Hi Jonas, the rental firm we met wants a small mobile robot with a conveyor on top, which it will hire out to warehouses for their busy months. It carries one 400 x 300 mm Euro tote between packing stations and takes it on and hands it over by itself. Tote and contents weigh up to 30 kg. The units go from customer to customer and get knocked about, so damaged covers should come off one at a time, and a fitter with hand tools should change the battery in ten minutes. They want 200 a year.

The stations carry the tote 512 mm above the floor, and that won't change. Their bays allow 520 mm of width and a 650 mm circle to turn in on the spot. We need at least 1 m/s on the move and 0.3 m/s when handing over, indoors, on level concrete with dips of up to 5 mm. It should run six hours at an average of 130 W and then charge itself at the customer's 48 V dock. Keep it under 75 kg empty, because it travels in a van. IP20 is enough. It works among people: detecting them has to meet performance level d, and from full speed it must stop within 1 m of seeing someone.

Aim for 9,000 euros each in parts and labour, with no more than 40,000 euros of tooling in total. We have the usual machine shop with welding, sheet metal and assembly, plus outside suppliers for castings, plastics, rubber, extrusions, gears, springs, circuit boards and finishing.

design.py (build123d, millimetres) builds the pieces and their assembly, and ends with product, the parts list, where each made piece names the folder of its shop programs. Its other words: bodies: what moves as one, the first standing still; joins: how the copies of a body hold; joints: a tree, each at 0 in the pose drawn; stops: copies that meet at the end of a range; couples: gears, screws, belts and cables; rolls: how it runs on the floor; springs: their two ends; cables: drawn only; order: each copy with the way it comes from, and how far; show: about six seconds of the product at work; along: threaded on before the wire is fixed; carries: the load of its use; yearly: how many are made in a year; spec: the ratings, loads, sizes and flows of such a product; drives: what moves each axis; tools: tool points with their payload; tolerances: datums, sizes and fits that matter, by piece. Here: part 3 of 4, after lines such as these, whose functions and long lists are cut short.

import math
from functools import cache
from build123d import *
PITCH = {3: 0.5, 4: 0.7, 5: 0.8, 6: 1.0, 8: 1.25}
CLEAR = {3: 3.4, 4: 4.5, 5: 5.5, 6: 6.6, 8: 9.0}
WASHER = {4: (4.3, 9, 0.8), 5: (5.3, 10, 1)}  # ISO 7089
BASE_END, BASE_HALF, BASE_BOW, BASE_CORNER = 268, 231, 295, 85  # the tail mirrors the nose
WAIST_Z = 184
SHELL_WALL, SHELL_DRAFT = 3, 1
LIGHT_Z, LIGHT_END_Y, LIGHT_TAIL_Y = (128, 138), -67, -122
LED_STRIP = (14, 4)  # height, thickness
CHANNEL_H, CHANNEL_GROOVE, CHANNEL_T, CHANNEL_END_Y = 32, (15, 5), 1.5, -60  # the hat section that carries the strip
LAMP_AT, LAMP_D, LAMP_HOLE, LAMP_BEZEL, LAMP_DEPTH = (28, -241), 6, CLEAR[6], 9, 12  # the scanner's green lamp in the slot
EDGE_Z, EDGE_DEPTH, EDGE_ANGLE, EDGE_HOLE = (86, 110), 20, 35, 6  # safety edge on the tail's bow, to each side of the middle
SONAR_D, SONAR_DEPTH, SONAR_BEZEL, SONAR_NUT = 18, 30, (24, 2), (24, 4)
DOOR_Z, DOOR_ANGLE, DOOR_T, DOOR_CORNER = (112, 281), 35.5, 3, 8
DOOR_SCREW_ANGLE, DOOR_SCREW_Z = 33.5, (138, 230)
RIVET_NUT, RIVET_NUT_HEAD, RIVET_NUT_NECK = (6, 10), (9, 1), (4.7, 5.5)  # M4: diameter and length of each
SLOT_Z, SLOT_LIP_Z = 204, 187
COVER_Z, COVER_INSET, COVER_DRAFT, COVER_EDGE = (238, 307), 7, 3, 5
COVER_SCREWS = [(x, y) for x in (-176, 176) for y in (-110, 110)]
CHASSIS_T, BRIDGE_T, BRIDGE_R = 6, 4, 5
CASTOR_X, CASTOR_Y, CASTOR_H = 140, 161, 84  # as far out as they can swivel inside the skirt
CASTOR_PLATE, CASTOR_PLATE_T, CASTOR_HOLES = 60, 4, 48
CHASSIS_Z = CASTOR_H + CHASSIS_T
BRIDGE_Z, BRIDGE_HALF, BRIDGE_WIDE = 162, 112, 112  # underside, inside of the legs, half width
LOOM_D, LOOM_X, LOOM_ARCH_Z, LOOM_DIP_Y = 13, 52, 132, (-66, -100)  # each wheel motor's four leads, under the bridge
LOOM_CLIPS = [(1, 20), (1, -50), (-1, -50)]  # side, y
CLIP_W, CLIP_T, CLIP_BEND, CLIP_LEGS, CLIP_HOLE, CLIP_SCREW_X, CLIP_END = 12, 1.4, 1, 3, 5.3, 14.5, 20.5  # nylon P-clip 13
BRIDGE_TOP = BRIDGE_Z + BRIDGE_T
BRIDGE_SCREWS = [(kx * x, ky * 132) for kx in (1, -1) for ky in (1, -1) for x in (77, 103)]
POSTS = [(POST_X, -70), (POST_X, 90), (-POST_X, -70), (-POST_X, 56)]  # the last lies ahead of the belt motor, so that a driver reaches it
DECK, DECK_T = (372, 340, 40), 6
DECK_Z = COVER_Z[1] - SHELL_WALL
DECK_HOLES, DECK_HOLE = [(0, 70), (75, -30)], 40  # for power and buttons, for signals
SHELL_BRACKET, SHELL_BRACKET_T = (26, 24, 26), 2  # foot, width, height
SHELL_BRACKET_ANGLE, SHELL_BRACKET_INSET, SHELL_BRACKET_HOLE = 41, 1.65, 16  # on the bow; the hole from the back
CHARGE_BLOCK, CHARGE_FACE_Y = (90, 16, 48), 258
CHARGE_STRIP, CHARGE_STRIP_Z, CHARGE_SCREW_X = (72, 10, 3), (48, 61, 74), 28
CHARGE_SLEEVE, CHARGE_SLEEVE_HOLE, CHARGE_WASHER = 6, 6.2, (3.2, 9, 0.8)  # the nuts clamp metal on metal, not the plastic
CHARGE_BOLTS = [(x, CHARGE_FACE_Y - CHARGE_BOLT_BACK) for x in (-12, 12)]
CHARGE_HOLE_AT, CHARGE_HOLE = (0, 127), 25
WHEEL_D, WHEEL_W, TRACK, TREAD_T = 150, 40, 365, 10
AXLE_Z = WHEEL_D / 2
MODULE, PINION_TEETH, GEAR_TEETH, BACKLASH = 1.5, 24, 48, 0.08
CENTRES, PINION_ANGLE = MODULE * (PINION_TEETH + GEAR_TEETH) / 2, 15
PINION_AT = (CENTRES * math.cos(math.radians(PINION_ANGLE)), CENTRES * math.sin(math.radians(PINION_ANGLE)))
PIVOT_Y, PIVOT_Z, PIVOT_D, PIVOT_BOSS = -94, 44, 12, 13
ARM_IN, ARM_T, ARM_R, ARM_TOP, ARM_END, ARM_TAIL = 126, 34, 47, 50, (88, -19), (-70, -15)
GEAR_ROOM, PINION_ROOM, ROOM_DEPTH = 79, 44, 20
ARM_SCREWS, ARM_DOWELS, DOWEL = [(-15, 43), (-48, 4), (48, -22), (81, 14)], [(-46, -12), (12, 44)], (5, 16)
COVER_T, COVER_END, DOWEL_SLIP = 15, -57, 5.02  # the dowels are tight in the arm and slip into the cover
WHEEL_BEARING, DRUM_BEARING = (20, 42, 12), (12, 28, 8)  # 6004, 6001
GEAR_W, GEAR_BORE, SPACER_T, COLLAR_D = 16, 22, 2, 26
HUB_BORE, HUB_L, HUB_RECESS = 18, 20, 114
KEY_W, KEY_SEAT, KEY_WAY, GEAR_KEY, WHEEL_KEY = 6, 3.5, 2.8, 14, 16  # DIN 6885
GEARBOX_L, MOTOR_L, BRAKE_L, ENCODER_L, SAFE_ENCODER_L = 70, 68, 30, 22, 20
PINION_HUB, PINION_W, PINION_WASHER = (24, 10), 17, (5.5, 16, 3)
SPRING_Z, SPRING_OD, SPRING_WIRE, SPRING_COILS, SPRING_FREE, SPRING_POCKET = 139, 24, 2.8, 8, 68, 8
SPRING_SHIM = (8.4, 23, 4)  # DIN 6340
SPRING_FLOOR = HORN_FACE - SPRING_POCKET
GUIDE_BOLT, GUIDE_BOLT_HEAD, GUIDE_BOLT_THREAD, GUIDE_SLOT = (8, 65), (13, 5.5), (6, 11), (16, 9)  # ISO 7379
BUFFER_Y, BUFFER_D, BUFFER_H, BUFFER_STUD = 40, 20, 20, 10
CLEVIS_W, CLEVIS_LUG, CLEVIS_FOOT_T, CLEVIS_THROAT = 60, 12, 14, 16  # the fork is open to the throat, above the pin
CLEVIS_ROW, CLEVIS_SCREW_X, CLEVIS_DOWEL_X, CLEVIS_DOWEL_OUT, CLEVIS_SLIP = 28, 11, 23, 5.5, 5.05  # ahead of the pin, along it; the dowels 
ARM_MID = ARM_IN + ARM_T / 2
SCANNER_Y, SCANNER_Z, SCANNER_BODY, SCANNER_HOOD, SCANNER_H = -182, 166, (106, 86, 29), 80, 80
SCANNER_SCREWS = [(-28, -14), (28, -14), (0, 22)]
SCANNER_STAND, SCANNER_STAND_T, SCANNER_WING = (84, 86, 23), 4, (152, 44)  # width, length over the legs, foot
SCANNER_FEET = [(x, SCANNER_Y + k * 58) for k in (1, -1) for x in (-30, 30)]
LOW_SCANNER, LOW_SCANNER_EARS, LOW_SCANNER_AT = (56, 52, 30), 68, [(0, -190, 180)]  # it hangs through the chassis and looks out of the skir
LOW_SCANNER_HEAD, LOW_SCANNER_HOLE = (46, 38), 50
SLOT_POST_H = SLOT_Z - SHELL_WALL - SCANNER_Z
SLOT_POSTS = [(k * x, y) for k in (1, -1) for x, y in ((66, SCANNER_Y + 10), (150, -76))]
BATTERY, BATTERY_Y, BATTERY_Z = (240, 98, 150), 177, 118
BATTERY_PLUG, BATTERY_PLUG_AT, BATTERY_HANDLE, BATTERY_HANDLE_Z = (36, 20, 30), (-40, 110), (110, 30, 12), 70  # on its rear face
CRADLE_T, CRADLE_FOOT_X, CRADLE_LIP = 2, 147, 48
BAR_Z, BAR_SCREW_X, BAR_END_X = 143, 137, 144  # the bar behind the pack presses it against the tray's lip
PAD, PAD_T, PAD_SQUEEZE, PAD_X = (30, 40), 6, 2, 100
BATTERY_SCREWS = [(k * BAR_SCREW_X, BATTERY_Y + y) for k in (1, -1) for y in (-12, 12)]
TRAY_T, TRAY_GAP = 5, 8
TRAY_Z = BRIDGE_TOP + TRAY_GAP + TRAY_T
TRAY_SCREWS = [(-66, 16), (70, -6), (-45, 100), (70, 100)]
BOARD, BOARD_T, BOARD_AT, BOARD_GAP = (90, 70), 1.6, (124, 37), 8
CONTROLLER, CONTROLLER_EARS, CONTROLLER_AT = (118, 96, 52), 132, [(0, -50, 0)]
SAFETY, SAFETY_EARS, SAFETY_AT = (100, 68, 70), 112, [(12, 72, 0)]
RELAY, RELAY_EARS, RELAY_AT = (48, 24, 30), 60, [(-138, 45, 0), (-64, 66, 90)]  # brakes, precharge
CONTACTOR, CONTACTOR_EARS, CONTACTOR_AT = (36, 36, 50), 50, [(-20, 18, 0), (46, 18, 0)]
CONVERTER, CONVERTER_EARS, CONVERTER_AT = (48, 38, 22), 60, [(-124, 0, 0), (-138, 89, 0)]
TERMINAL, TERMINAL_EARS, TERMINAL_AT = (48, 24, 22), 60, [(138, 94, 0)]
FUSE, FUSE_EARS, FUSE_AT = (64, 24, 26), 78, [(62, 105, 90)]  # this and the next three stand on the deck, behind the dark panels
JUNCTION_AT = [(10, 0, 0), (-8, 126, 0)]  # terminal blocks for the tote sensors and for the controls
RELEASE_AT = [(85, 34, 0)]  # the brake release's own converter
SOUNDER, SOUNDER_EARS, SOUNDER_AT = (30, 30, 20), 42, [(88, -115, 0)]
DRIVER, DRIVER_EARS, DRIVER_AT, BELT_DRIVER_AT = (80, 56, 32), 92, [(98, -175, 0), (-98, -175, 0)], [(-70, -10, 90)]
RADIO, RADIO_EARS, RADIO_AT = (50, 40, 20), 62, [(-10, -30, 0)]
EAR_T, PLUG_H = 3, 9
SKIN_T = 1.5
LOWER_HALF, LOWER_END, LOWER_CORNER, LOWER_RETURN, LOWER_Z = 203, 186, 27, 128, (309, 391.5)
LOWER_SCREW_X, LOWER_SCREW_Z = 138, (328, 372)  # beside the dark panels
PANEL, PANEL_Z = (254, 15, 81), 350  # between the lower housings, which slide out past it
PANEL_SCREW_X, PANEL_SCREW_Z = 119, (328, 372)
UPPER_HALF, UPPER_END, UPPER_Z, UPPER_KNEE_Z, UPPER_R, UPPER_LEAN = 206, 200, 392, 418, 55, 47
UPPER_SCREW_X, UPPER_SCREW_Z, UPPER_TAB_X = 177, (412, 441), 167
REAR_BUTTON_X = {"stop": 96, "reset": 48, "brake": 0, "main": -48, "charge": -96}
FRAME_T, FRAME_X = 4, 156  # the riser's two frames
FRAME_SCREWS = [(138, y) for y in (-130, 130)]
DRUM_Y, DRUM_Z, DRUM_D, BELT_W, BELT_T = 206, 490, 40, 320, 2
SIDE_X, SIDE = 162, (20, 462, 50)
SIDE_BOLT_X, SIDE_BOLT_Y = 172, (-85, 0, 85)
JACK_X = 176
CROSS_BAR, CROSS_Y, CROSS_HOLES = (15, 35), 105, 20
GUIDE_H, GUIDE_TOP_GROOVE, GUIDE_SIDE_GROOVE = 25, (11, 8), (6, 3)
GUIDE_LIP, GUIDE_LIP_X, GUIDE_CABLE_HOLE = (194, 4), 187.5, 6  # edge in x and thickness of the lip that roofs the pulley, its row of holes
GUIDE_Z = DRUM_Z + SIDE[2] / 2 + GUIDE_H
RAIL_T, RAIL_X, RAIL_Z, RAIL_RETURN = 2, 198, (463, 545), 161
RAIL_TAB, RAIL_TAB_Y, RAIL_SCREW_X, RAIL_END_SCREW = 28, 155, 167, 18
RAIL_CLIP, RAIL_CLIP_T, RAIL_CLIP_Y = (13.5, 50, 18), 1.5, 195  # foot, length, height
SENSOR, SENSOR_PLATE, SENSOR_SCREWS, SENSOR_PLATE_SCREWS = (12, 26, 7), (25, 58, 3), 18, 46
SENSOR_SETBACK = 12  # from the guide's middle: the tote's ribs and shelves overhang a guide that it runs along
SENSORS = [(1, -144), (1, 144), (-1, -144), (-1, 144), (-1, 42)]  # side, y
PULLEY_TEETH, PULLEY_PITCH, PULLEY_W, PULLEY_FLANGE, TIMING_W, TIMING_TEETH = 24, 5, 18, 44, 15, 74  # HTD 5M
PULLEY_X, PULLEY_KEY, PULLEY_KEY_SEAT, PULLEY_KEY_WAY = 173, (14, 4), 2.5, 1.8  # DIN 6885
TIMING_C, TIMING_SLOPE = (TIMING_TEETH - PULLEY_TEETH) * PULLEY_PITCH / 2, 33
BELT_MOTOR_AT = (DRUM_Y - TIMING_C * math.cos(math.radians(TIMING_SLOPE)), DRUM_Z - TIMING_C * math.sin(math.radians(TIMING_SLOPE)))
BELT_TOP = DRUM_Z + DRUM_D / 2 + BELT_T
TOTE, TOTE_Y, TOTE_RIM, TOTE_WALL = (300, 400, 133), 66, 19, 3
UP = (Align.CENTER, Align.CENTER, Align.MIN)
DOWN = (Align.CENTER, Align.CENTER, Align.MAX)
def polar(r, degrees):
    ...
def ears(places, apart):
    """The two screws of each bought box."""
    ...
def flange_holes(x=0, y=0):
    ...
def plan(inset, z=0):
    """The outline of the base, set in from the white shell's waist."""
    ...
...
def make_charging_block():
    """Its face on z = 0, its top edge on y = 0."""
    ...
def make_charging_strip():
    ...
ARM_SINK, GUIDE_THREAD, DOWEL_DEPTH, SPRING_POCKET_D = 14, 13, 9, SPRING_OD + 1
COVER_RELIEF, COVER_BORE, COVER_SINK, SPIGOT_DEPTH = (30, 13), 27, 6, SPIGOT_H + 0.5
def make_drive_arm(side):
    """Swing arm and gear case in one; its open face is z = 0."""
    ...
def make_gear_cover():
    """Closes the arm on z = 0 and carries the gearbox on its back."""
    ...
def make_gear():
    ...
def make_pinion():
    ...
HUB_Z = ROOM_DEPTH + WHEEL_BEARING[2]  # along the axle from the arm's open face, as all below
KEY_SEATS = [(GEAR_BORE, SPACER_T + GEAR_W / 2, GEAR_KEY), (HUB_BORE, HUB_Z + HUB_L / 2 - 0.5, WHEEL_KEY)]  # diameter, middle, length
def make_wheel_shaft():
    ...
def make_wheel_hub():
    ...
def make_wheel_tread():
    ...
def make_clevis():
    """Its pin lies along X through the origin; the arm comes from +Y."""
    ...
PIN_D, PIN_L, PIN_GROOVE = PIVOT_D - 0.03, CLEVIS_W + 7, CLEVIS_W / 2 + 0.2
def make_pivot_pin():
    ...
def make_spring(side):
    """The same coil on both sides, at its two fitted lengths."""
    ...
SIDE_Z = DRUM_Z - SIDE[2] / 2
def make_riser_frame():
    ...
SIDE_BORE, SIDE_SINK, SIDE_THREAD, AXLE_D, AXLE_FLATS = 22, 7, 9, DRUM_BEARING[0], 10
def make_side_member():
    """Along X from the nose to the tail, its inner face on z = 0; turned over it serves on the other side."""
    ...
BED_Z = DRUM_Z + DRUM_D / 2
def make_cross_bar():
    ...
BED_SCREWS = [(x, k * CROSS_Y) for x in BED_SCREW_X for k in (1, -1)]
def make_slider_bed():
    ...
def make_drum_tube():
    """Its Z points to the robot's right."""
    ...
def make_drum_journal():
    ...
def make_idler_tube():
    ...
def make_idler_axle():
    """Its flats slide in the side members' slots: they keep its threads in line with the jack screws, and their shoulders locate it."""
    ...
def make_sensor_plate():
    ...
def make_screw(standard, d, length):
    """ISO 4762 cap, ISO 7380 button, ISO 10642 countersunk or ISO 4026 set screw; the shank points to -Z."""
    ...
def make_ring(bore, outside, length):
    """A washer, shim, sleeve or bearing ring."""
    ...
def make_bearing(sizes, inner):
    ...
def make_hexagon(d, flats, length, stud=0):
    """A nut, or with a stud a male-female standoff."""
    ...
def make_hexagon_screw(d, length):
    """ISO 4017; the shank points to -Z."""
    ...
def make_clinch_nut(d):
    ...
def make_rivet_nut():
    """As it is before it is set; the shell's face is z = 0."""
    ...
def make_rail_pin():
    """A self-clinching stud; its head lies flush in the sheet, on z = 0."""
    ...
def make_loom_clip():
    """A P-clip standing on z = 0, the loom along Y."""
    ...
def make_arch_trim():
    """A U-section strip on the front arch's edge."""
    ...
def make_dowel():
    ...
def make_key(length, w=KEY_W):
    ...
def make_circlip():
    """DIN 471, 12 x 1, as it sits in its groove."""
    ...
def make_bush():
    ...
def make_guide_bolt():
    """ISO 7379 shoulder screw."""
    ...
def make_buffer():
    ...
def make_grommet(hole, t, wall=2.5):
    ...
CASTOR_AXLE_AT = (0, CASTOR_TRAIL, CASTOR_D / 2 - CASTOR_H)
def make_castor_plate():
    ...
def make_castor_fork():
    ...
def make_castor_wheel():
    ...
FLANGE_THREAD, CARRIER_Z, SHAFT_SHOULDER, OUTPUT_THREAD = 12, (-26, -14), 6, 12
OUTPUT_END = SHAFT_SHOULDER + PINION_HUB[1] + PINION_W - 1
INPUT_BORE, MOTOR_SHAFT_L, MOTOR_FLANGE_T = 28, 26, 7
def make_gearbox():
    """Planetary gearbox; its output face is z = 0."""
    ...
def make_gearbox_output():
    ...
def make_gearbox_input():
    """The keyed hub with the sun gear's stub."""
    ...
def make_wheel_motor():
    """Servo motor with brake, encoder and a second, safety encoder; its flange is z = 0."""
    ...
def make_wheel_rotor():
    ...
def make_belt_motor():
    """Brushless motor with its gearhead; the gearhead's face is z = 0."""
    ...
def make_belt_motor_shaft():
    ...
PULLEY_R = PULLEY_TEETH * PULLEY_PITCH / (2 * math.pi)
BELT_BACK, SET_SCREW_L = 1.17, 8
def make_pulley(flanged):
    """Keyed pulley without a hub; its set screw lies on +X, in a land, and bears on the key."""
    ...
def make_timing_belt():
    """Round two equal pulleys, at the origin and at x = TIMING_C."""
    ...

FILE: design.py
@cache
def make_box(sizes, apart, fins=0, tapped_top=()):
    """A bought electrical unit: a case on a base with two ears, a row of keyed sockets on top."""
    l, w, h = sizes
    with BuildPart() as unit:
        with BuildSketch():
            RectangleRounded(apart + 12, min(w, 24), 3)
            holes([(apart / 2, 0), (-apart / 2, 0)], CLEAR[4])
        extrude(amount=EAR_T)
        with BuildSketch():
            Circle(l / 2) if l == w else RectangleRounded(l, w, 3)
        extrude(amount=h)
        row = socket_row(sizes)
        block((-0.36 * l, 0.36 * l), (row - 6, row + 6), (h, h + PLUG_H))
        if fins:
            with Locations((0, 0.2 * w, h)):
                with GridLocations(0.9 * l / fins, 0, fins, 1):
                    Box(2, 0.5 * w, 5, align=UP)
        for x, y in tapped_top:
            with Locations((x, y, h)):
                Hole(4 / 2, 8)
    return unit.part


def socket_row(sizes):
    return 0 if sizes[1] < 37 else 9 - sizes[1] / 2


@cache
def make_safety_controller():
    """It has a second row of sockets along its rear edge."""
    with BuildPart() as unit:
        add(make_box(SAFETY, SAFETY_EARS))
        mirror(about=Plane.XZ)
    return unit.part


RADIO_SCREWS = [(x - CONTROLLER_AT[0][0], y - CONTROLLER_AT[0][1]) for x, y in ears(RADIO_AT, RADIO_EARS)]


@cache
def make_radio():
    with BuildPart() as radio:
        add(make_box(RADIO, RADIO_EARS))
        with Locations(facing((RADIO[0] / 2, 12, RADIO[2] - 7), (1, 0, 0))):  # aerial
            Cylinder(4.5, 100, align=UP)
    return radio.part


SCANNER_THREAD = 8


@cache
def make_scanner():
    w, l, h = SCANNER_BODY
    with BuildPart() as scanner:
        with BuildSketch():
            RectangleRounded(w, l, 14)
        extrude(amount=h)
        r = SCANNER_HOOD / 2
        add(turned([(0, h), (r, h), (r, h + 12), (r - 7, h + 14), (r - 2, SCANNER_H - 12), (r - 2, SCANNER_H - 2), (r - 4, SCANNER_H), (0, SCANNER_H)]))
        block((-22, 22), (l / 2 - 1, l / 2 + 10), (8, h - 3))  # system plug
        with Locations(*SCANNER_SCREWS):
            Cylinder(5 / 2, SCANNER_THREAD, align=UP, mode=Mode.SUBTRACT)
    return scanner.part


@cache
def make_low_scanner():
    """Head down; its ears lie on z = 0."""
    with BuildPart() as scanner:
        Cylinder(LOW_SCANNER_HEAD[0] / 2, LOW_SCANNER_HEAD[1], align=DOWN)
        fillet(scanner.edges().sort_by(Axis.Z)[0], 4)
        add(make_box(LOW_SCANNER, LOW_SCANNER_EARS))
    return scanner.part


@cache
def make_sonar():
    """The shell's face is z = 0."""
    with BuildPart() as sonar:
        Cylinder(SONAR_BEZEL[0] / 2, SONAR_BEZEL[1], align=UP)
        fillet(sonar.edges().sort_by(Axis.Z)[-1], 1.5)
        Cylinder(SONAR_D / 2, SONAR_DEPTH, align=DOWN)
    return sonar.part


@cache
def make_battery():
    rear, (span, reach, h) = BATTERY[1] / 2, BATTERY_HANDLE
    with BuildPart() as pack:
        Box(*BATTERY, align=UP)
        fillet(pack.edges(), 4)
        with Locations((BATTERY_PLUG_AT[0], rear + BATTERY_PLUG[1] / 2, BATTERY_PLUG_AT[1])):
            Box(*BATTERY_PLUG)
        with BuildSketch(Plane((0, rear, BATTERY_HANDLE_Z))):
            RectangleRounded(span, 2 * reach, 12)
            RectangleRounded(span - h, 2 * reach - h, 6, mode=Mode.SUBTRACT)
        extrude(amount=h / 2, both=True)
    return pack.part


@cache
def make_led_strip():
    """Its tape lies on the floor of the light channel, its LEDs face the diffuser."""
    (h, t), back = LED_STRIP, CHANNEL_INSET + CHANNEL_GROOVE[1]
    with BuildPart() as strip:
        extrude(plan(back - t, LIGHT_MID), amount=h / 2, both=True)
        extrude(plan(back), amount=WAIST_Z, mode=Mode.SUBTRACT)
        block((-BASE_END, BASE_END), (LIGHT_END_Y, BASE_END), (0, WAIST_Z), Mode.SUBTRACT)
    return strip.part


@cache
def make_safety_edge():
    """A hollow rubber profile with a contact strip, taped to the tail's bow."""
    bow = Plane((0, BASE_END - BASE_BOW, 0), (0, 1, 0), (1, 0, 0)).rotated((0, 0, -EDGE_ANGLE))
    (low, z0), (high, z1) = [(BASE_BOW - shell_inset(z) + 0.1, z) for z in EDGE_Z]
    with BuildPart() as edge:
        with BuildSketch(bow) as section:
            Polygon((low, z0), (low + EDGE_DEPTH, z0), (low + EDGE_DEPTH, z1), (high, z1), align=None)
            fillet(section.vertices().group_by(lambda v: round(v.X))[-1], EDGE_DEPTH / 2)
        revolve(axis=Axis(bow.origin, (0, 0, 1)), revolution_arc=2 * EDGE_ANGLE)
    return edge.part


@cache
def make_status_lamp():
    """The panel's face is z = 0."""
    with BuildPart() as lamp:
        Cylinder(LAMP_BEZEL / 2, 3, align=UP)
        fillet(lamp.edges().sort_by(Axis.Z)[-1], 2)
        Cylinder(LAMP_D / 2, LAMP_DEPTH, align=DOWN)
    return lamp.part


@cache
def make_tote_sensor():
    with BuildPart() as sensor:
        Box(SENSOR[0], SENSOR[1], EAR_T, align=UP)
        Box(SENSOR[0], SENSOR_SCREWS - 7, SENSOR[2], align=UP)
        with GridLocations(0, SENSOR_SCREWS, 1, 2):
            Hole(CLEAR[3] / 2, SENSOR[2])
    return sensor.part


BUTTON_DEPTH, BUTTON_THREAD = 44, 13
STOP_D, STOP_THREAD, STOP_COLLAR, STOP_STEM, STOP_HEAD, STOP_RISE, STOP_TRAVEL = 16, 9.5, (20, 5), 13.1, (30, 14), 27, 4
STOP_PANEL, STOP_NUT_H = 2, 4  # the nut as sold stands off by this panel
STOP_BLOCK, STOP_DEPTH, STOP_TAG, STOP_TAGS = (6.4, 17.8), 28, (2.8, 0.5, 6), 13.3  # contact blocks and their solder tags


@cache
def make_button(kind):
    """A 22 mm pilot device with its contacts; the panel's face is z = 0."""
    collar = {"reset": 3, "brake": 3, "main": 5, "charge": 3}[kind]
    with BuildPart() as button:
        Cylinder(29.5 / 2, collar, align=UP)
        Cylinder(22 / 2, BUTTON_THREAD, align=DOWN)
        Cylinder(20 / 2, BUTTON_DEPTH, align=DOWN)
        if kind in ("reset", "brake"):
            Cylinder(9, collar + 1.5, align=UP)
        elif kind == "charge":  # a socket under its cap
            Cylinder(12, collar + 7, align=UP)
        else:
            Box(8, 28, collar + 16, align=UP)
    return button.part

@cache
def make_stop_button():
    """The panel's face is z = 0."""
    with BuildPart() as body:
        Cylinder(STOP_COLLAR[0] / 2, STOP_COLLAR[1], align=UP)
        fillet(body.edges().group_by(Axis.Z)[-1], 1.2)
        Cylinder(STOP_D / 2, STOP_THREAD, align=DOWN)
        with Locations((0, 0, STOP_COLLAR[1])):  # the head's stem slides here
            Hole(STOP_STEM / 2 + 0.15, STOP_TRAVEL + 1)
    return body.part


@cache
def make_stop_head():
    (d, h), foot = STOP_HEAD, STOP_COLLAR[1] - 0.8
    with BuildPart() as head:
        add(turned([(0, foot), (STOP_STEM / 2, foot), (STOP_STEM / 2, STOP_RISE - h), (d / 2, STOP_RISE - h), (d / 2, STOP_RISE), (0, STOP_RISE)]))
        fillet(head.edges().sort_by(Axis.Z)[-1], h / 2)
    return head.part


@cache
def make_stop_nut():
    r = STOP_COLLAR[0] / 2
    with BuildPart() as nut:
        with BuildSketch(Plane.XY.offset(-STOP_PANEL)):
            Circle(r)
            Circle(STOP_D / 2, mode=Mode.SUBTRACT)
            with PolarLocations(r, 12):
                Circle(1, mode=Mode.SUBTRACT)
        extrude(amount=-STOP_NUT_H)
    return nut.part


@cache
def make_stop_contacts():
    with BuildPart() as contacts:
        with BuildSketch(Plane.XY.offset(-STOP_THREAD)):  # coupling on the body's end
            RectangleRounded(STOP_COLLAR[0], STOP_COLLAR[0], 2)
        extrude(amount=-6)
        with Locations((0, 0, -STOP_THREAD)):
            with GridLocations(STOP_BLOCK[0], 0, 3, 1):
                Box(STOP_BLOCK[0] - 0.3, STOP_BLOCK[1], STOP_DEPTH - STOP_THREAD, align=DOWN)
        with Locations((0, 0, -STOP_DEPTH)):
            with GridLocations(STOP_BLOCK[0], STOP_TAGS, 3, 2):
                Box(*STOP_TAG, align=DOWN)
    return contacts.part


# ---- Places

HERE, HALF_TURN, OVER = Pos(0, 0, 0), Rot(0, 0, 180), Rot(180, 0, 0)
BOTH = (HERE, HALF_TURN)  # left, right; or front, rear
ARMS = [turn * Plane((ARM_IN, 0, AXLE_Z), (0, 1, 0), (1, 0, 0)).location for turn in BOTH]
GEARBOXES = [arm * Pos(*PINION_AT, -COVER_T) for arm in ARMS]
OUTPUTS = [box * Rot(0, 0, PINION_ANGLE + 180 / PINION_TEETH) for box in GEARBOXES]
MOTORS = [box * Pos(0, 0, -GEARBOX_L) for box in GEARBOXES]
CLEVISES = [Pos(k * ARM_MID, PIVOT_Y, PIVOT_Z) for k in (1, -1)]
PINS = [clevis * Rot(0, k * 90, 0) for clevis, k in zip(CLEVISES, (1, -1))]
HORNS = [facing((k * ARM_MID, -SPRING_FLOOR, SPRING_Z), (0, -1, 0)) for k in (1, -1)]
SPRING_SEATS = [HORNS[0], HORNS[1] * Pos(0, 0, SPRING_SHIM[2])]
CASTOR_PLACES = [Pos(x, y, CASTOR_H) for x, y in CASTORS]
CHARGER = Plane((0, CHARGE_FACE_Y, CASTOR_H), (-1, 0, 0), (0, 1, 0)).location
STRIPS = [CHARGER * Pos(0, -drop) for drop in CHARGE_STRIP_DROP]
STRIP_SCREWS = [strip * Pos(k * CHARGE_SCREW_X, 0) for strip in STRIPS for k in (1, -1)]
SCANNER = Pos(0, SCANNER_Y, SCANNER_Z)
CRADLE = Pos(0, BATTERY_Y)
DOOR_CHORD = polar(DOOR_R, DOOR_SCREW_ANGLE)[0]  # the door leans about the line between its screws, so that it lies on all four nuts
DOOR = Pos(0, BASE_END - BASE_BOW + DOOR_CHORD, WAIST_Z) * Rot(SHELL_DRAFT * DOOR_R / DOOR_CHORD, 0, 0) * Pos(0, -DOOR_CHORD) * Rot(0, 0, 90 - DOOR_ANGLE)
SONAR_NUT_SEAT = Pos(0, 0, -SHELL_WALL - SONAR_NUT[0] ** 2 / (6 * BASE_BOW)) * OVER  # its corners bear in the bow
CLIP_PLACES = [Pos(k * LOOM_X, y, BRIDGE_Z) * Rot(0, 0, 90 + 90 * k) * OVER for k, y in LOOM_CLIPS]
SIDES = [Plane((k * SIDE_X, 0, DRUM_Z), (0, 1, 0), (k, 0, 0)).location for k in (1, -1)]
TIMING_WAY = (0, *polar(1, TIMING_SLOPE))
DRUM = Plane((0, DRUM_Y, DRUM_Z), (0, -TIMING_WAY[1], -TIMING_WAY[2]), (-1, 0, 0)).location
IDLER = Plane((0, -DRUM_Y, DRUM_Z), (0, 1, 0), (1, 0, 0)).location
DRUM_ENDS, IDLER_ENDS = (DRUM * OVER, DRUM), (IDLER, IDLER * OVER)  # left, right
BELT_MOTOR = Plane((-FRAME_X, *BELT_MOTOR_AT), (0, -1, 0), (-1, 0, 0)).location
BELT_SHAFT = Plane((0, *BELT_MOTOR_AT), TIMING_WAY, (-1, 0, 0)).location
PULLEYS = [shaft * Pos(0, 0, PULLEY_X) for shaft in (BELT_SHAFT, DRUM)]
SENSOR_PLACES = [Pos(k * SIDE_BOLT_X, y, GUIDE_Z) * Rot(0, 0, 90 - 90 * k) for k, y in SENSORS]
LIP_Z = GUIDE_Z - GUIDE_H + GUIDE_LIP[1]
RAIL_CLIPS = [turn * Pos(RAIL_X - RAIL_T, y, LIP_Z) for turn in BOTH for y in (-RAIL_CLIP_Y, RAIL_CLIP_Y)]
SIDE_BOLTS = [(k * SIDE_BOLT_X, y) for k in (1, -1) for y in SIDE_BOLT_Y]
PANELS = [turn * Pos(0, -LOWER_END - PANEL[1], PANEL_Z) * Rot(90, 0, 0) for turn in BOTH]
BUTTONS = {kind: facing((x, LOWER_END + PANEL[1], PANEL_Z), (0, 1, 0)) for kind, x in REAR_BUTTON_X.items()}
STOP_BUTTONS = [BUTTONS["stop"], facing((-LOWER_HALF, 0, PANEL_Z), (-1, 0, 0))]
BOARD_Z = TRAY_Z + BOARD_GAP
RADIO_Z = TRAY_Z + CONTROLLER[2]


def at(places, z, turn=HERE):
    return [Pos(x, y, z) * turn for x, y in places]


def boxes(places, z):
    return [Pos(x, y, z) * Rot(0, 0, turn) for x, y, turn in places]


def on_ends(x, y, heights):
    """Places on the riser's front, then on its rear, looking outward."""
    return [facing((kx * x, ky * y, z), (0, ky, 0)) for ky in (-1, 1) for kx in (1, -1) for z in heights]


SCREWS = {  # name: standard, thread, length, places
    "Castor screw": ("ISO4762", 5, 10, at(CASTOR_SCREWS, CASTOR_H - CASTOR_PLATE_T, OVER)),
    "Strip screw": ("ISO10642", 3, 20, STRIP_SCREWS),
    "Charging block screw": ("ISO4762", 5, 16, at(CHARGE_BOLTS, CHASSIS_Z)),
    "Gearbox screw": ("ISO4762", 5, 18, [arm * Pos(x, y, -COVER_SINK) for arm in ARMS for x, y in flange_holes(*PINION_AT)]),
    "Motor screw": ("ISO4762", 5, 16, [motor * Pos(x, y, -MOTOR_FLANGE_T) * OVER for motor in MOTORS for x, y in flange_holes()]),
    "Pinion screw": ("ISO4762", 5, 12, [shaft * Pos(0, 0, OUTPUT_END + 1 + PINION_WASHER[2]) for shaft in OUTPUTS]),
    "Arm screw": ("ISO4762", 5, 30, [arm * Pos(x, y, ARM_T - ARM_SINK) for arm in ARMS for x, y in ARM_SCREWS]),
    "Wheel screw": ("ISO4017", 8, 16, [arm * Pos(0, 0, HUB_Z + HUB_L + 2) for arm in ARMS]),  # an offset ring spanner reaches it between tyre and skirt
    "Clevis screw": ("ISO4762", 6, 20, at(CLEVIS_BOLTS, CHASSIS_Z + CLEVIS_FOOT_T)),
    "Post screw": ("ISO4762", 8, 16, at(POSTS, BRIDGE_Z, OVER)),
    "Bridge screw": ("ISO7380", 6, 10, at(BRIDGE_SCREWS, CHASSIS_Z + BRIDGE_T)),
    "Loom clip screw": ("ISO7380", 5, 8, at(CLIP_SCREWS, BRIDGE_Z - CLIP_LEGS, OVER)),
    "Low scanner screw": ("ISO7380", 4, 8, at(ears(LOW_SCANNER_AT, LOW_SCANNER_EARS), CHASSIS_Z + EAR_T)),
    "Scanner screw": ("ISO7380", 5, 10, [SCANNER * place for place in at(SCANNER_SCREWS, -SCANNER_STAND_T, OVER)]),
    "Scanner bracket screw": ("ISO4762", 5, 10, at(SCANNER_FEET, CHASSIS_Z + SCANNER_STAND_T)),
    "Driver screw": ("ISO7380", 4, 8, at(ears(DRIVER_AT, DRIVER_EARS), CHASSIS_Z + EAR_T)),
    "Unit screw": ("ISO7380", 4, 8, at(TRAY_UNIT_SCREWS, TRAY_Z + EAR_T)),
    "Radio screw": ("ISO7380", 4, 8, at(ears(RADIO_AT, RADIO_EARS), RADIO_Z + EAR_T)),
    "Board screw": ("ISO7380", 3, 6, at(BOARD_POSTS, BOARD_Z + BOARD_T)),
    "Tray screw": ("ISO7380", 4, 10, at(TRAY_SCREWS, TRAY_Z)),
    "Battery screw": ("ISO4762", 5, 10, at(BATTERY_SCREWS, CHASSIS_Z + 2 * CRADLE_T)),
    "Battery bar screw": ("ISO4762", 5, 10, [CRADLE * place * Pos(0, 0, CRADLE_T) for place in BAR_SCREWS]),
    "Door screw": ("ISO7380", 4, 16, [nut * Pos(0, 0, RIVET_NUT_HEAD[1] + DOOR_T) for nut in DOOR_NUTS]),
    "Shell screw": ("ISO4762", 5, 8, at(SHELL_SCREWS, CHASSIS_Z + SHELL_BRACKET_T)),
    "Slot floor screw": ("ISO7380", 4, 10, at(SLOT_POSTS, SLOT_Z)),
    "Deck screw": ("ISO4762", 8, 20, at(POSTS, DECK_Z)),
    "Cover screw": ("ISO7380", 4, 10, at(COVER_SCREWS, COVER_Z[1])),
    "Riser unit screw": ("ISO7380", 4, 8, at(DECK_UNIT_SCREWS, DECK_Z + EAR_T)),
    "Frame screw": ("ISO4762", 6, 10, [turn * place for turn in BOTH for place in at(FRAME_SCREWS, DECK_Z + FRAME_T)]),
    "Belt motor screw": ("ISO4762", 5, 12, [BELT_MOTOR * place for place in at(flange_holes(), FRAME_T)]),
    "Bed screw": ("ISO10642", 3, 10, at(BED_SCREWS, BED_Z)),
    "Cross bar screw": ("ISO4762", 6, 25, [side * Pos(kx * CROSS_Y, ky * CROSS_HOLES / 2, SIDE[0] - SIDE_SINK) for side in SIDES for kx, ky in CORNERS]),
    "Side bolt": ("ISO4762", 6, 80, at(SIDE_BOLTS, GUIDE_Z - GUIDE_TOP_GROOVE[1])),
    "Pulley set screw": ("ISO4026", 4, SET_SCREW_L, [pulley * facing((AXLE_D / 2 - PULLEY_KEY_SEAT + PULLEY_KEY[1] + SET_SCREW_L, 0, PULLEY_W / 2), (1, 0, 0)) for pulley in PULLEYS]),
    "Jack screw": ("ISO7380", 6, 35, [facing((k * JACK_X, -SIDE[1] / 2 - RAIL_T, DRUM_Z), (0, -1, 0)) for k in (1, -1)]),
    "Rail end screw": ("ISO7380", 4, 10, [facing((kx * RAIL_SCREW_X, SIDE[1] / 2 + RAIL_T, DRUM_Z + kz * RAIL_END_SCREW), (0, 1, 0)) for kx, kz in CORNERS]),
    "Rail clip screw": ("ISO7380", 4, 6, [clip * Pos(GUIDE_LIP_X - RAIL_X + RAIL_T, 0, RAIL_CLIP_T) for clip in RAIL_CLIPS]),
    "Sensor plate screw": ("ISO7380", 4, 20, [place * Pos(0, k * SENSOR_PLATE_SCREWS / 2, SENSOR_PLATE[2]) for place in SENSOR_PLACES for k in (1, -1)]),
    "Sensor screw": ("ISO7380", 3, 6, [place * Pos(SENSOR_SETBACK, k * SENSOR_SCREWS / 2, SENSOR_PLATE[2] + EAR_T) for place in SENSOR_PLACES for k in (1, -1)]),
    "Housing screw": ("ISO7380", 4, 6, on_ends(LOWER_SCREW_X, LOWER_END, LOWER_SCREW_Z)),
    "Panel screw": ("ISO7380", 4, 8, on_ends(PANEL_SCREW_X, LOWER_END + PANEL[1], PANEL_SCREW_Z)),
    "End panel screw": ("ISO7380", 4, 8, on_ends(UPPER_SCREW_X, UPPER_END, UPPER_SCREW_Z)),
}
WASHERED = {f"{name} screw": f"{name} washer" for name in ("Castor", "Loom clip", "Battery", "Battery bar", "Door", "Shell", "Slot floor", "Cover", "Belt motor")}  # over wide holes, slots and plastic


def screws(name):
    standard, d, length, places = SCREWS[name]
    piece = make_hexagon_screw(d, length) if standard == "ISO4017" else make_screw(standard, d, length)
    return [place * Pos(0, 0, WASHER[d][2] if name in WASHERED else 0) * piece for place in places]


def washers(name):
    _, d, _, places = SCREWS[name]
    return [place * make_ring(*WASHER[d]) for place in places]


def copies(piece, places, then=HERE):
    return [place * then * piece for place in places]


if __name__ == "__main__":
    assembly = Compound(children=[
        HERE * make_chassis_plate(),  # Chassis plate-1
        HERE * make_skirt(),  # Skirt-1
        *copies(make_castor_plate(), CASTOR_PLACES),  # Castor plate
        *copies(make_castor_fork(), CASTOR_PLACES),  # Castor fork
        *copies(make_castor_wheel(), CASTOR_PLACES, facing(CASTOR_AXLE_AT, (1, 0, 0))),  # Castor wheel
        CHARGER * make_charging_block(),  # Charging block-1
        *copies(make_charging_strip(), STRIPS),  # Charging strip
        *copies(make_ring(CHARGE_WASHER[0], CHARGE_SLEEVE, CHARGE_BLOCK[1] - CHARGE_STRIP[2]), STRIP_SCREWS, Pos(0, 0, -CHARGE_BLOCK[1])),  # Strip sleeve
        *copies(make_ring(*CHARGE_WASHER), STRIP_SCREWS, Pos(0, 0, -CHARGE_BLOCK[1]) * OVER),  # Strip washer
        *copies(make_hexagon(3, 5.5, 2.4), STRIP_SCREWS, Pos(0, 0, -CHARGE_BLOCK[1] - CHARGE_WASHER[2]) * OVER),  # Strip nut
        Pos(*CHARGE_HOLE_AT, CHASSIS_Z) * make_grommet(CHARGE_HOLE, CHASSIS_T),  # Chassis grommet-1
        ARMS[0] * make_drive_arm("left"),  # Left drive arm-1
        ARMS[1] * make_drive_arm("right"),  # Right drive arm-1
        *copies(make_gear_cover(), ARMS),  # Gear cover
        *copies(make_dowel(), [arm * Pos(x, y, -DOWEL[1] / 2) for arm in ARMS for x, y in ARM_DOWELS]),  # Dowel
        *copies(make_gearbox(), GEARBOXES),  # Wheel gearbox
        *copies(make_gearbox_output(), OUTPUTS),  # Wheel gearbox output
        *copies(make_gearbox_input(), GEARBOXES),  # Wheel gearbox input
        *copies(make_wheel_motor(), MOTORS),  # Wheel motor
        *copies(make_wheel_rotor(), MOTORS),  # Wheel motor rotor
        *copies(make_pinion(), OUTPUTS, Pos(0, 0, SHAFT_SHOULDER)),  # Pinion
        *copies(make_ring(*PINION_WASHER), OUTPUTS, Pos(0, 0, OUTPUT_END + 1)),  # Pinion washer
        *copies(make_wheel_shaft(), ARMS),  # Wheel shaft
        *copies(make_gear(), ARMS, Pos(0, 0, SPACER_T)),  # Gear
        *copies(make_key(GEAR_KEY), ARMS, Pos(GEAR_BORE / 2 - KEY_SEAT, 0, KEY_SEATS[0][1]) * Rot(0, 90, 0)),  # Gear key
        *copies(make_key(WHEEL_KEY), ARMS, Pos(HUB_BORE / 2 - KEY_SEAT, 0, KEY_SEATS[1][1]) * Rot(0, 90, 0)),  # Wheel key
        *copies(make_ring(WHEEL_BEARING[0] + 0.1, COLLAR_D, SPACER_T), ARMS),  # Shim ring
        *copies(make_bearing(WHEEL_BEARING, True), [arm * Pos(0, 0, z) for arm in ARMS for z in (-WHEEL_BEARING[2], ROOM_DEPTH)]),  # Wheel bearing inner ring
        *copies(make_bearing(WHEEL_BEARING, False), [arm * Pos(0, 0, z) for arm in ARMS for z in (-WHEEL_BEARING[2], ROOM_DEPTH)]),  # Wheel bearing outer ring
        *copies(make_wheel_hub(), ARMS, Pos(0, 0, HUB_Z)),  # Wheel hub
        *copies(make_wheel_tread(), ARMS, Pos(0, 0, TRACK / 2 - ARM_IN)),  # Wheel tread
        *copies(make_ring(8.4, 24, 2), ARMS, Pos(0, 0, HUB_Z + HUB_L)),  # Wheel washer
        *copies(make_bush(), [pin * end * Pos(0, 0, ARM_T / 2) for pin in PINS for end in (HERE, OVER)]),  # Pivot bush
        *copies(make_clevis(), CLEVISES),  # Clevis
        *copies(make_dowel(), at(CLEVIS_DOWELS, CHASSIS_Z - CLEVIS_DOWEL_OUT)),  # Clevis dowel
        *copies(make_pivot_pin(), PINS),  # Pivot pin
        *copies(make_circlip(), [pin * end * Pos(0, 0, PIN_GROOVE + 0.05) for pin in PINS for end in (HERE, OVER)]),  # Pivot circlip
        SPRING_SEATS[0] * make_spring("left"),  # Left suspension spring-1
        SPRING_SEATS[1] * make_spring("right"),  # Right suspension spring-1
        HORNS[1] * make_ring(*SPRING_SHIM),  # Spring shim-1
        *copies(make_guide_bolt(), HORNS),  # Guide bolt
        *copies(make_buffer(), at(BUFFERS, BRIDGE_Z, OVER)),  # Bump buffer
        HERE * make_bridge(),  # Bridge-1
        HERE * make_arch_trim(),  # Arch trim-1
        *copies(make_loom_clip(), CLIP_PLACES),  # Loom clip
        *copies(make_load_post(), at(POSTS, BRIDGE_TOP)),  # Load post
        SCANNER * make_scanner_bracket(),  # Scanner bracket-1
        SCANNER * make_scanner(),  # Safety laser scanner-1
        *copies(make_low_scanner(), boxes(LOW_SCANNER_AT, CHASSIS_Z)),  # Low laser scanner
        *copies(make_box(DRIVER, DRIVER_EARS, 9), boxes(DRIVER_AT, CHASSIS_Z) + boxes(BELT_DRIVER_AT, DECK_Z)),  # Motor driver
        *copies(make_hexagon(4, 7, TRAY_GAP, 6), at(TRAY_SCREWS, BRIDGE_TOP)),  # Tray standoff
        Pos(0, 0, TRAY_Z) * make_electronics_tray(),  # Electronics tray-1
        *copies(make_box(CONTROLLER, CONTROLLER_EARS, 0, tuple(RADIO_SCREWS)), boxes(CONTROLLER_AT, TRAY_Z)),  # Controller
        *copies(make_radio(), boxes(RADIO_AT, RADIO_Z)),  # Radio
        *copies(make_safety_controller(), boxes(SAFETY_AT, TRAY_Z)),  # Safety controller
        boxes(RELAY_AT, TRAY_Z)[0] * make_box(RELAY, RELAY_EARS),  # Brake relay-1
        boxes(RELAY_AT, TRAY_Z)[1] * make_box(RELAY, RELAY_EARS),  # Precharge relay-1
        boxes(CONTACTOR_AT, TRAY_Z)[0] * make_box(CONTACTOR, CONTACTOR_EARS),  # Drive contactor-1
        boxes(CONTACTOR_AT, TRAY_Z)[1] * make_box(CONTACTOR, CONTACTOR_EARS),  # Charge contactor-1
        *copies(make_box(FUSE, FUSE_EARS), boxes(FUSE_AT, DECK_Z)),  # Fuse holder
        *copies(make_box(CONVERTER, CONVERTER_EARS, 6), boxes(RELEASE_AT, DECK_Z)),  # Release converter
        *copies(make_box(SOUNDER, SOUNDER_EARS), boxes(SOUNDER_AT, DECK_Z)),  # Sounder
        boxes(CONVERTER_AT, TRAY_Z)[0] * make_box(CONVERTER, CONVERTER_EARS, 6),  # Converter 24 V-1
        boxes(CONVERTER_AT, TRAY_Z)[1] * make_box(CONVERTER, CONVERTER_EARS, 6),  # Converter 12 V-1
        *copies(make_box(TERMINAL, TERMINAL_EARS), boxes(TERMINAL_AT, TRAY_Z) + boxes(JUNCTION_AT, DECK_Z)),  # Terminal block
        *copies(make_hexagon(3, 5.5, BOARD_GAP, 6), at(BOARD_POSTS, TRAY_Z)),  # Board standoff
        Pos(*BOARD_AT, BOARD_Z) * make_io_board(),  # IO board-1
        CRADLE * make_battery_tray(),  # Battery tray-1
        Pos(0, BATTERY_Y, BATTERY_Z) * make_battery(),  # Battery-1
        *copies(make_battery_pad(), [CRADLE * Pos(k * PAD_X, BAR_Y + PAD_SQUEEZE / 2, BAR_Z) for k in (1, -1)], Rot(90, 0, 0)),  # Battery pad
        CRADLE * make_battery_strap(),  # Battery strap-1
        *copies(make_clinch_nut(5), [CRADLE * place for place in BAR_SCREWS], Pos(0, 0, -CRADLE_T) * OVER),  # Strap nut
        CRADLE * make_battery_bar(),  # Battery bar-1
        HERE * make_white_shell(),  # White shell-1
        *copies(make_rivet_nut(), DOOR_NUTS),  # Door nut
        DOOR * make_battery_door(),  # Battery door-1
        *copies(make_sonar(), SONARS),  # Corner sonar
        *copies(make_hexagon(SONAR_D, *SONAR_NUT), SONARS, SONAR_NUT_SEAT),  # Sonar nut
        HERE * make_light_diffuser(),  # Light diffuser-1
        HERE * make_light_channel(),  # Light channel-1
        HERE * make_led_strip(),  # LED strip-1
        HERE * make_safety_edge(),  # Safety edge-1
        *copies(make_shell_bracket(), [on_bow(*corner, SHELL_BRACKET_INSET) for corner in CORNERS]),  # Shell bracket
        *copies(make_hexagon(4, 7, SLOT_POST_H, 6), at(SLOT_POSTS, SCANNER_Z)),  # Slot floor standoff
        HERE * make_slot_floor(),  # Slot floor-1
        Pos(*LAMP_AT, SLOT_Z) * make_status_lamp(),  # Status lamp-1
        Pos(*LAMP_AT, SLOT_Z - SHELL_WALL) * OVER * make_hexagon(LAMP_D, 10, 3),  # Lamp nut-1
        Pos(0, 0, DECK_Z) * make_deck(),  # Deck-1
        *copies(make_grommet(DECK_HOLE, DECK_T), at(DECK_HOLES, DECK_Z)),  # Deck grommet
        HERE * make_dark_cover(),  # Dark cover-1
        *copies(make_riser_frame(), BOTH),  # Riser frame
        BELT_MOTOR * make_belt_motor(),  # Belt motor-1
        BELT_SHAFT * Pos(0, 0, FRAME_X) * make_belt_motor_shaft(),  # Belt motor shaft-1
        PULLEYS[0] * make_pulley(flanged=True),  # Pulley-1
        PULLEYS[1] * make_pulley(flanged=False),  # Drum pulley-1
        PULLEYS[1] * Pos(AXLE_D / 2 - PULLEY_KEY_SEAT, 0, PULLEY_W / 2) * Rot(0, 90, 0) * make_key(*PULLEY_KEY),  # Drum key-1
        Plane((-PULLEY_X - PULLEY_W / 2, *BELT_MOTOR_AT), TIMING_WAY, (-1, 0, 0)).location * make_timing_belt(),  # Timing belt-1
        *copies(make_side_member(), SIDES),  # Side member
        *copies(make_cross_bar(), at([(0, -CROSS_Y), (0, CROSS_Y)], DRUM_Z)),  # Cross bar
        Pos(0, 0, BED_Z) * make_slider_bed(),  # Slider bed-1
        DRUM * make_drum_tube(),  # Drum tube-1
        *copies(make_drum_journal(), DRUM_ENDS, Pos(0, 0, BELT_W / 2)),  # Drum journal
        IDLER * make_idler_tube(),  # Idler tube-1
        IDLER * make_idler_axle(),  # Idler axle-1
        *copies(make_bearing(DRUM_BEARING, True), [end * Pos(0, 0, z) for ends, z in ((DRUM_ENDS, SIDE_X), (IDLER_ENDS, BELT_W / 2 - DRUM_BEARING[2])) for end in ends]),  # Drum bearing inner ring
        *copies(make_bearing(DRUM_BEARING, False), [end * Pos(0, 0, z) for ends, z in ((DRUM_ENDS, SIDE_X), (IDLER_ENDS, BELT_W / 2 - DRUM_BEARING[2])) for end in ends]),  # Drum bearing outer ring
        Pos(0, 0, DRUM_Z) * make_conveyor_belt(),  # Conveyor belt-1
        *copies(make_guide(), BOTH, Pos(SIDE_BOLT_X, 0, GUIDE_Z - GUIDE_H)),  # Guide

        *copies(make_grommet(GUIDE_CABLE_HOLE, GUIDE_LIP[1], 1.25), at([(k * GUIDE_LIP_X, y) for k, y in SENSORS], LIP_Z)),  # Guide grommet
        *copies(make_clinch_nut(6), at(SIDE_BOLTS, SIDE_Z - FRAME_T, OVER)),  # Side nut
        *copies(make_sensor_plate(), SENSOR_PLACES),  # Sensor plate
        *copies(make_tote_sensor(), SENSOR_PLACES, Pos(SENSOR_SETBACK, 0, SENSOR_PLATE[2])),  # Tote sensor
        HERE * make_rail_cover(),  # Left rail cover-1
        HERE * make_rail_cover(right=True),  # Right rail cover-1
        *copies(make_rail_clip(), RAIL_CLIPS),  # Rail clip
        *copies(make_rail_end_plate(), [Pos(0, -(SIDE[1] + RAIL_T) / 2) * turn for turn in BOTH]),  # Rail end plate
        *copies(make_rail_pin(), [facing((k * RAIL_SCREW_X, -SIDE[1] / 2 - RAIL_T, DRUM_Z + RAIL_END_SCREW), (0, 1, 0)) for k in (1, -1)]),  # End plate pin
        HERE * make_lower_housing(),  # Left lower housing-1
        HALF_TURN * make_lower_housing(button=True),  # Right lower housing-1
        *copies(make_hexagon(4, 7, PANEL[1], 6), on_ends(PANEL_SCREW_X, LOWER_END - SKIN_T, PANEL_SCREW_Z)),  # Panel standoff
        PANELS[0] * make_dark_panel(),  # Front panel-1
        PANELS[1] * make_dark_panel(buttons=True),  # Rear panel-1
        *copies(make_stop_button(), STOP_BUTTONS),  # Emergency stop button
        *copies(make_stop_head(), STOP_BUTTONS),  # Emergency stop head
        *copies(make_stop_nut(), STOP_BUTTONS, Pos(0, 0, STOP_PANEL - SKIN_T)),  # Emergency stop nut
        *copies(make_stop_contacts(), STOP_BUTTONS),  # Emergency stop contacts
        BUTTONS["reset"] * make_button("reset"),  # Reset button-1
        BUTTONS["brake"] * make_button("brake"),  # Brake release switch-1
        BUTTONS["main"] * make_button("main"),  # Main switch-1
        BUTTONS["charge"] * make_button("charge"),  # Charging socket-1
        *copies(make_ring(22, 29, 6), [BUTTONS[kind] for kind in ("reset", "brake", "main", "charge")], Pos(0, 0, -SKIN_T) * OVER),  # Button nut
        HERE * make_upper_side(),  # Left upper side-1
        HALF_TURN * make_upper_side(notch=True),  # Right upper side-1
        *copies(make_upper_end_panel(), BOTH, Pos(0, SKIN_T - UPPER_END)),  # Upper end panel
        Pos(0, TOTE_Y, BELT_TOP) * make_tote(),  # Tote-1
        *screws("Castor screw"),  # Castor screw
        *screws("Strip screw"),  # Strip screw
        *screws("Charging block screw"),  # Charging block screw
        *screws("Gearbox screw"),  # Gearbox screw
        *screws("Motor screw"),  # Motor screw
        *screws("Pinion screw"),  # Pinion screw
        *screws("Arm screw"),  # Arm screw
        *screws("Wheel screw"),  # Wheel screw
        *screws("Clevis screw"),  # Clevis screw
        *screws("Post screw"),  # Post screw
        *screws("Bridge screw"),  # Bridge screw
        *screws("Loom clip screw"),  # Loom clip screw
        *screws("Low scanner screw"),  # Low scanner screw
        *screws("Scanner screw"),  # Scanner screw
        *screws("Scanner bracket screw"),  # Scanner bracket screw
        *screws("Driver screw"),  # Driver screw
        *screws("Unit screw"),  # Unit screw
        *screws("Radio screw"),  # Radio screw
        *screws("Board screw"),  # Board screw
        *screws("Tray screw"),  # Tray screw
        *screws("Battery screw"),  # Battery screw
        *screws("Battery bar screw"),  # Battery bar screw
        *screws("Door screw"),  # Door screw
        *screws("Shell screw"),  # Shell screw
        *screws("Slot floor screw"),  # Slot floor screw
        *screws("Deck screw"),  # Deck screw
        *screws("Cover screw"),  # Cover screw
        *screws("Riser unit screw"),  # Riser unit screw
        *screws("Frame screw"),  # Frame screw
        *screws("Belt motor screw"),  # Belt motor screw
        *screws("Bed screw"),  # Bed screw
        *screws("Cross bar screw"),  # Cross bar screw
        *screws("Side bolt"),  # Side bolt
        *screws("Pulley set screw"),  # Pulley set screw
        *screws("Jack screw"),  # Jack screw
        *screws("Rail end screw"),  # Rail end screw
        *screws("Rail clip screw"),  # Rail clip screw
        *screws("Sensor plate screw"),  # Sensor plate screw
        *screws("Sensor screw"),  # Sensor screw
        *screws("Housing screw"),  # Housing screw
        *screws("Panel screw"),  # Panel screw
        *screws("End panel screw"),  # End panel screw
        *washers("Castor screw"),  # Castor washer
        *washers("Battery screw"),  # Battery washer
        *washers("Battery bar screw"),  # Battery bar washer
        *washers("Door screw"),  # Door washer
        *washers("Loom clip screw"),  # Loom clip washer
        *washers("Shell screw"),  # Shell washer
        *washers("Slot floor screw"),  # Slot floor washer
        *washers("Cover screw"),  # Cover washer
        *washers("Belt motor screw"),  # Belt motor washer
    ])


# ---- Product

def named(name, *numbers):
    return [f"{name}-{n}" for n in numbers]


def every(name, count=0):
    return named(name, *range(1, (count or len(SCREWS[name][3])) + 1))


def share(name, side, count):
    """The copies that belong to the first or the second of two like modules."""
    return named(name, *range((side - 1) * count + 1, side * count + 1))


def put(names, way, travel):
    return {"put": [names] if isinstance(names, str) else names, "from": list(way), "travel": travel}


def screw_on_washers(name, way, travel):
    return [put(every(WASHERED[name], len(SCREWS[name][3])), way, travel), put(every(name), way, travel)]


def along_axes(name, places, travel):
    """Each copy comes along the Z of its own place."""
    return [put(f"{name}-{n}", place.z_axis.direction, travel) for n, place in enumerate(places, 1)]


def point(place, *shift):
    return [round(v, 3) for v in (place * Pos(*shift or (0, 0, 0))).position]


def thread(d, start, end, male=False, pitch=None):
    return {"male": male, "d": d, "pitch": pitch or PITCH[d], "from": list(start), "to": list(end)}


def made(name, material, finish, **more):
    return {name: {"folder": name.lower().replace(" ", "_"), "material": material, "finish": finish, **more}}


def bought(name, what, material, finish, grams, **more):
    return {name: {"bought": what, "material": material, "finish": finish, "grams": grams, **more}}


def screw(name, standard, d, length):
    """Those that show are bright. Thread lock would crack ABS, so the screws near plastic have a nylon patch, as have those that are set or sit in the panels' standoffs."""
    bright = name in ("Housing screw", "Panel screw", "End panel screw", "Jack screw", "Sensor screw", "Sensor plate screw", "Rail end screw", "Door screw")
    patch = name in ("Panel screw", "Cover screw", "Slot floor screw", "Shell screw", "Radio screw", "Riser unit screw", "Board screw", "Charging block screw", "Jack screw",
                     "Loom clip screw", "Battery bar screw", "Door screw")
    lock = " with nylon patch" if patch else " with thread lock"
    return {"bought": f"{standard} M{d}x{length}{lock}", **({"finish": "zinc steel"} if bright else {})}


def standoff(name, d, length, grams):
    threads = [thread(d, (0, 0, 0), (0, 0, -6), True), thread(d, (0, 0, length), (0, 0, length - min(2 * d, length - 1)))]
    return bought(name, f"male-female hexagon standoff M{d} x {length} + 6, brass", "brass", "brass", grams, threads=threads)


WHITE, BLACK, SLATE = "#e4e3dd paint", "#23221f paint", "#1f2430 plastic"
STEEL, SHEET, ALLOY, SHEET_ALLOY = "mild steel S235", "steel DC01", "aluminium 6061-T6", "aluminium 5052-H32"
CASTOR = "swivel castor, top plate 60 x 60, 65 x 22 polyurethane, offset 20, 70 kg"
GEARBOX = "planetary gearbox, 60 mm flange, 10:1, 15 N m, keyed 14 mm bore and shaft"
SERVO = "brushless servo motor 48 V 200 W, 3000 rpm, 0.64 N m, with 24 V spring brake 1.3 N m, 2500-line encoder and separate sin/cos safety encoder, PL d"
GEARMOTOR = "brushless gear motor 48 V 60 W, 20:1, 150 rpm, 3.4 N m, with Hall encoder"
STOP = "emergency stop button 16 mm, 30 mm head, twist release, 3 NC"
SEALED_6004, SEALED_6001 = (f"ball bearing {number}, {d} x {outside} x {w}, sealed and greased for life"
                            for number, (d, outside, w) in (("6004-2RS", WHEEL_BEARING), ("6001-2RS C3", DRUM_BEARING)))
PULLEY_THREADS = [thread(4, (AXLE_D / 2 + PULLEY_KEY_WAY, 0, PULLEY_W / 2), (PULLEY_R - 3, 0, PULLEY_W / 2))]
BUTTON_THREADS = [thread(22, (0, 0, -0.5), (0, 0, -BUTTON_THREAD), True, 1.5)]

PIECES = {
    **made("White shell", "ABS", "#dcdddb plastic"),
    **made("Dark cover", "ABS", SLATE),
    **made("Slot floor", "ABS", "#14161c plastic"),
    **made("Light diffuser", "acrylic", "#c9c9c6 plastic"),
    **made("Light channel", "aluminium 6063-T6", "aluminium"),
    **made("Skirt", STEEL, BLACK),
    **made("Chassis plate", STEEL, BLACK),
    **made("Bridge", STEEL, BLACK),
    **made("Load post", "free-cutting steel 11SMnPb30", "zinc steel"),
    **made("Deck", ALLOY, "aluminium"),
    **made("Shell bracket", SHEET, "zinc steel"),
    **made("Scanner bracket", SHEET_ALLOY, "aluminium"),
    **made("Battery tray", SHEET, "zinc steel"),
    **made("Battery strap", SHEET, "zinc steel"),
    **made("Battery pad", "foam", "black rubber"),
    **made("Electronics tray", SHEET_ALLOY, "aluminium"),
    **made("IO board", "FR4", "green plastic"),
    **made("Charging block", "acetal (POM)", "black plastic"),
    **made("Charging strip", "copper", "nickel"),
    **made("Left drive arm", ALLOY, "aluminium"),
    **made("Right drive arm", ALLOY, "aluminium"),
    **made("Gear cover", ALLOY, "aluminium"),
    **made("Clevis", ALLOY, "aluminium"),
    **made("Pivot pin", "steel C45", "steel"),
    **made("Wheel shaft", "steel C45", "steel"),
    **made("Gear", "steel C45", "steel"),
    **made("Pinion", "steel C45", "steel"),
    **made("Wheel hub", ALLOY, "aluminium"),
    **made("Wheel tread", "rubber NR", "black rubber"),
    **made("Left suspension spring", "spring steel", "blackened steel"),
    **made("Right suspension spring", "spring steel", "blackened steel"),
    **made("Riser frame", STEEL, "zinc steel"),
    **made("Left lower housing", SHEET, WHITE),
    **made("Right lower housing", SHEET, WHITE),
    **made("Front panel", SHEET, "#25282b paint"),
    **made("Rear panel", SHEET, "#25282b paint"),
    **made("Left upper side", SHEET, WHITE),
    **made("Right upper side", SHEET, WHITE),
    **made("Upper end panel", SHEET, WHITE),
    **made("Left rail cover", SHEET, BLACK),
    **made("Right rail cover", SHEET, BLACK),
    **made("Rail clip", SHEET, BLACK),
    **made("Side member", ALLOY, "aluminium"),
    **made("Cross bar", ALLOY, "aluminium"),
    **made("Guide", "aluminium 6063-T6", "aluminium"),
    **made("Slider bed", "stainless steel 304", "stainless steel"),
    **made("Sensor plate", "stainless steel 304", "stainless steel"),
    **made("Drum tube", ALLOY, "aluminium"),
    **made("Drum journal", "free-cutting steel 11SMnPb30", "blackened steel"),
    **made("Idler tube", ALLOY, "aluminium"),
    **made("Idler axle", "steel C45", "blackened steel"),
    **made("Rail end plate", SHEET, BLACK),
    **made("Battery bar", SHEET, "zinc steel"),
    **made("Battery door", "ABS", "#dcdddb plastic"),
    **bought("Castor plate", CASTOR, "zinc steel", "zinc steel", 160),
    **bought("Castor fork", CASTOR, "zinc steel", "zinc steel", 140),
    **bought("Castor wheel", CASTOR, "polyurethane", "grey plastic", 75),
    **bought("Wheel gearbox", GEARBOX, "steel", "blackened steel", 720,
             threads=[thread(5, (x, y, z), (x, y, z + k * FLANGE_THREAD)) for x, y in flange_holes() for z, k in ((0, -1), (-GEARBOX_L, 1))]),
    **bought("Wheel gearbox output", GEARBOX, "steel", "steel", 190, threads=[thread(5, (0, 0, OUTPUT_END), (0, 0, OUTPUT_END - OUTPUT_THREAD))]),
    **bought("Wheel gearbox input", GEARBOX, "steel", "steel", 80),
    **bought("Wheel motor", SERVO, "aluminium", "black paint", 1230),
    **bought("Wheel motor rotor", SERVO, "steel", "steel", 330),
    **bought("Belt motor", GEARMOTOR, "aluminium", "black paint", 1350, threads=[thread(5, (x, y, 0), (x, y, -FLANGE_THREAD)) for x, y in flange_holes()]),
    **bought("Belt motor shaft", GEARMOTOR, "steel", "steel", 100),
    **bought("Pulley", "timing pulley HTD 5M, 24 teeth, 15 mm belt, bore 12 with keyway, flanged, without hub", "aluminium", "aluminium", 45, threads=PULLEY_THREADS),
    **bought("Drum pulley", "timing pulley HTD 5M, 24 teeth, 15 mm belt, bore 12 with keyway, without flanges or hub", "aluminium", "aluminium", 42, threads=PULLEY_THREADS),
    **bought("Timing belt", "timing belt HTD 5M, 15 wide, endless, 370 long, 74 teeth", "rubber", "black rubber", 19, flexible=True),
    **bought("Conveyor belt", "endless flat belt, PVC on polyester, 320 x 2, 950 long, with welded K6 V-guide", "PVC", "#1f5a2c plastic", 740, flexible=True),
    **bought("Wheel bearing inner ring", SEALED_6004, "bearing steel 100Cr6", "steel", 25),
    **bought("Wheel bearing outer ring", SEALED_6004, "bearing steel 100Cr6", "steel", 44),
    **bought("Drum bearing inner ring", SEALED_6001, "bearing steel 100Cr6", "steel", 7),
    **bought("Drum bearing outer ring", SEALED_6001, "bearing steel 100Cr6", "steel", 15),
    "Dowel": {"bought": "ISO2338 5x16"},
    "Clevis dowel": {"bought": "ISO2338 5x16"},
    "Strip nut": {"bought": "ISO4032 M3"},
    "Side nut": {"bought": "CLINCH M6"},
    "Strap nut": {"bought": "CLINCH M5"},
    **bought("Door nut", "blind rivet nut M4, flat head, sheet 0.5-3, steel", "zinc steel", "zinc steel", 1.4, threads=[thread(4, (0, 0, -RIVET_NUT_NECK[1]), (0, 0, -RIVET_NUT[1]))]),
    "End plate pin": {"bought": "STUD M4x8", "finish": BLACK},
    **bought("Loom clip", "nylon P-clip 13 mm, 12 wide, M5, black", "pa6", "black plastic", 1.43),
    **bought("Arch trim", "adhesive-lined PVC edge trim for a 4 mm edge, 215 long", "PVC", "black plastic", 4, flexible=True),
    **standoff("Panel standoff", 4, PANEL[1], 5.2),
    **bought("Gear key", "parallel key DIN6885 A 6 x 6 x 14, steel C45", "steel C45", "bright steel", 3.6),
    **bought("Wheel key", "parallel key DIN6885 A 6 x 6 x 16, steel C45", "steel C45", "bright steel", 4.2),
    **bought("Drum key", "parallel key DIN6885 A 4 x 4 x 14, steel C45", "steel C45", "bright steel", 1.6),
    **bought("Spring shim", "thick washer DIN 6340 M8, 23 x 4", "steel", "zinc steel", 11.3),
    **bought("Shim ring", "support washer 20 x 26 x 2, hardened", "steel", "steel", 3.4),
    **bought("Pinion washer", "shaft end washer 5.5 x 16 x 3, hardened", "steel C45", "blackened steel", 4.2),
    **bought("Wheel washer", "large washer ISO 7093 M8, 24 x 2", "steel", "zinc steel", 6.2),
    **bought("Strip sleeve", "round spacer M3 x 13, plain, outside 6, brass", "brass", "brass", 2.2),
    **bought("Strip washer", "large washer ISO 7093 M3, 9 x 0.8, brass", "brass", "brass", 0.4),
    **bought("Pivot bush", "flanged composite bush 12 x 14 x 12, flange 20", "mild steel strip with sintered bronze and PTFE lining", "tin-plated steel", 4.9),
    **bought("Pivot circlip", "shaft circlip DIN 471 12 x 1, groove 11.5 x 1.1", "spring steel", "blackened spring steel", 0.5, flexible=True),
    **bought("Guide bolt", "shoulder screw 8 x 65, M6, ISO 7379, 12.9, with thread lock", "alloy steel 12.9", "blackened steel", 33,
             threads=[thread(GUIDE_BOLT_THREAD[0], (0, 0, 0), (0, 0, -GUIDE_BOLT_THREAD[1]), True)]),
    **bought("Bump buffer", "rubber buffer 20 x 20 with M6 x 10 stud", "rubber", "black rubber", 13, threads=[thread(6, (0, 0, 0), (0, 0, -BUFFER_STUD), True)]),
    **bought("Chassis grommet", "rubber grommet for a 25 mm hole, 25 x 20, 6 mm panel", "rubber", "black rubber", 2.5, flexible=True),
    **bought("Deck grommet", "rubber grommet for a 40 mm hole, 40 x 35, 6 mm panel", "rubber", "black rubber", 4.5, flexible=True),
    **bought("Guide grommet", "rubber grommet for a 6 mm hole, 6 x 3.5, 4 mm panel", "rubber", "black rubber", 0.3, flexible=True),
    **standoff("Tray standoff", 4, TRAY_GAP, 2.8),
    **standoff("Slot floor standoff", 4, SLOT_POST_H, 12),
    **standoff("Board standoff", 3, BOARD_GAP, 1.8),
    **bought("Battery", "lithium-ion battery pack 48 V 20 Ah, with BMS protection, 40 A fuse, thermistor and CAN; handle and keyed finger-safe plug", "ABS", "#2b4f8f plastic", 7000),
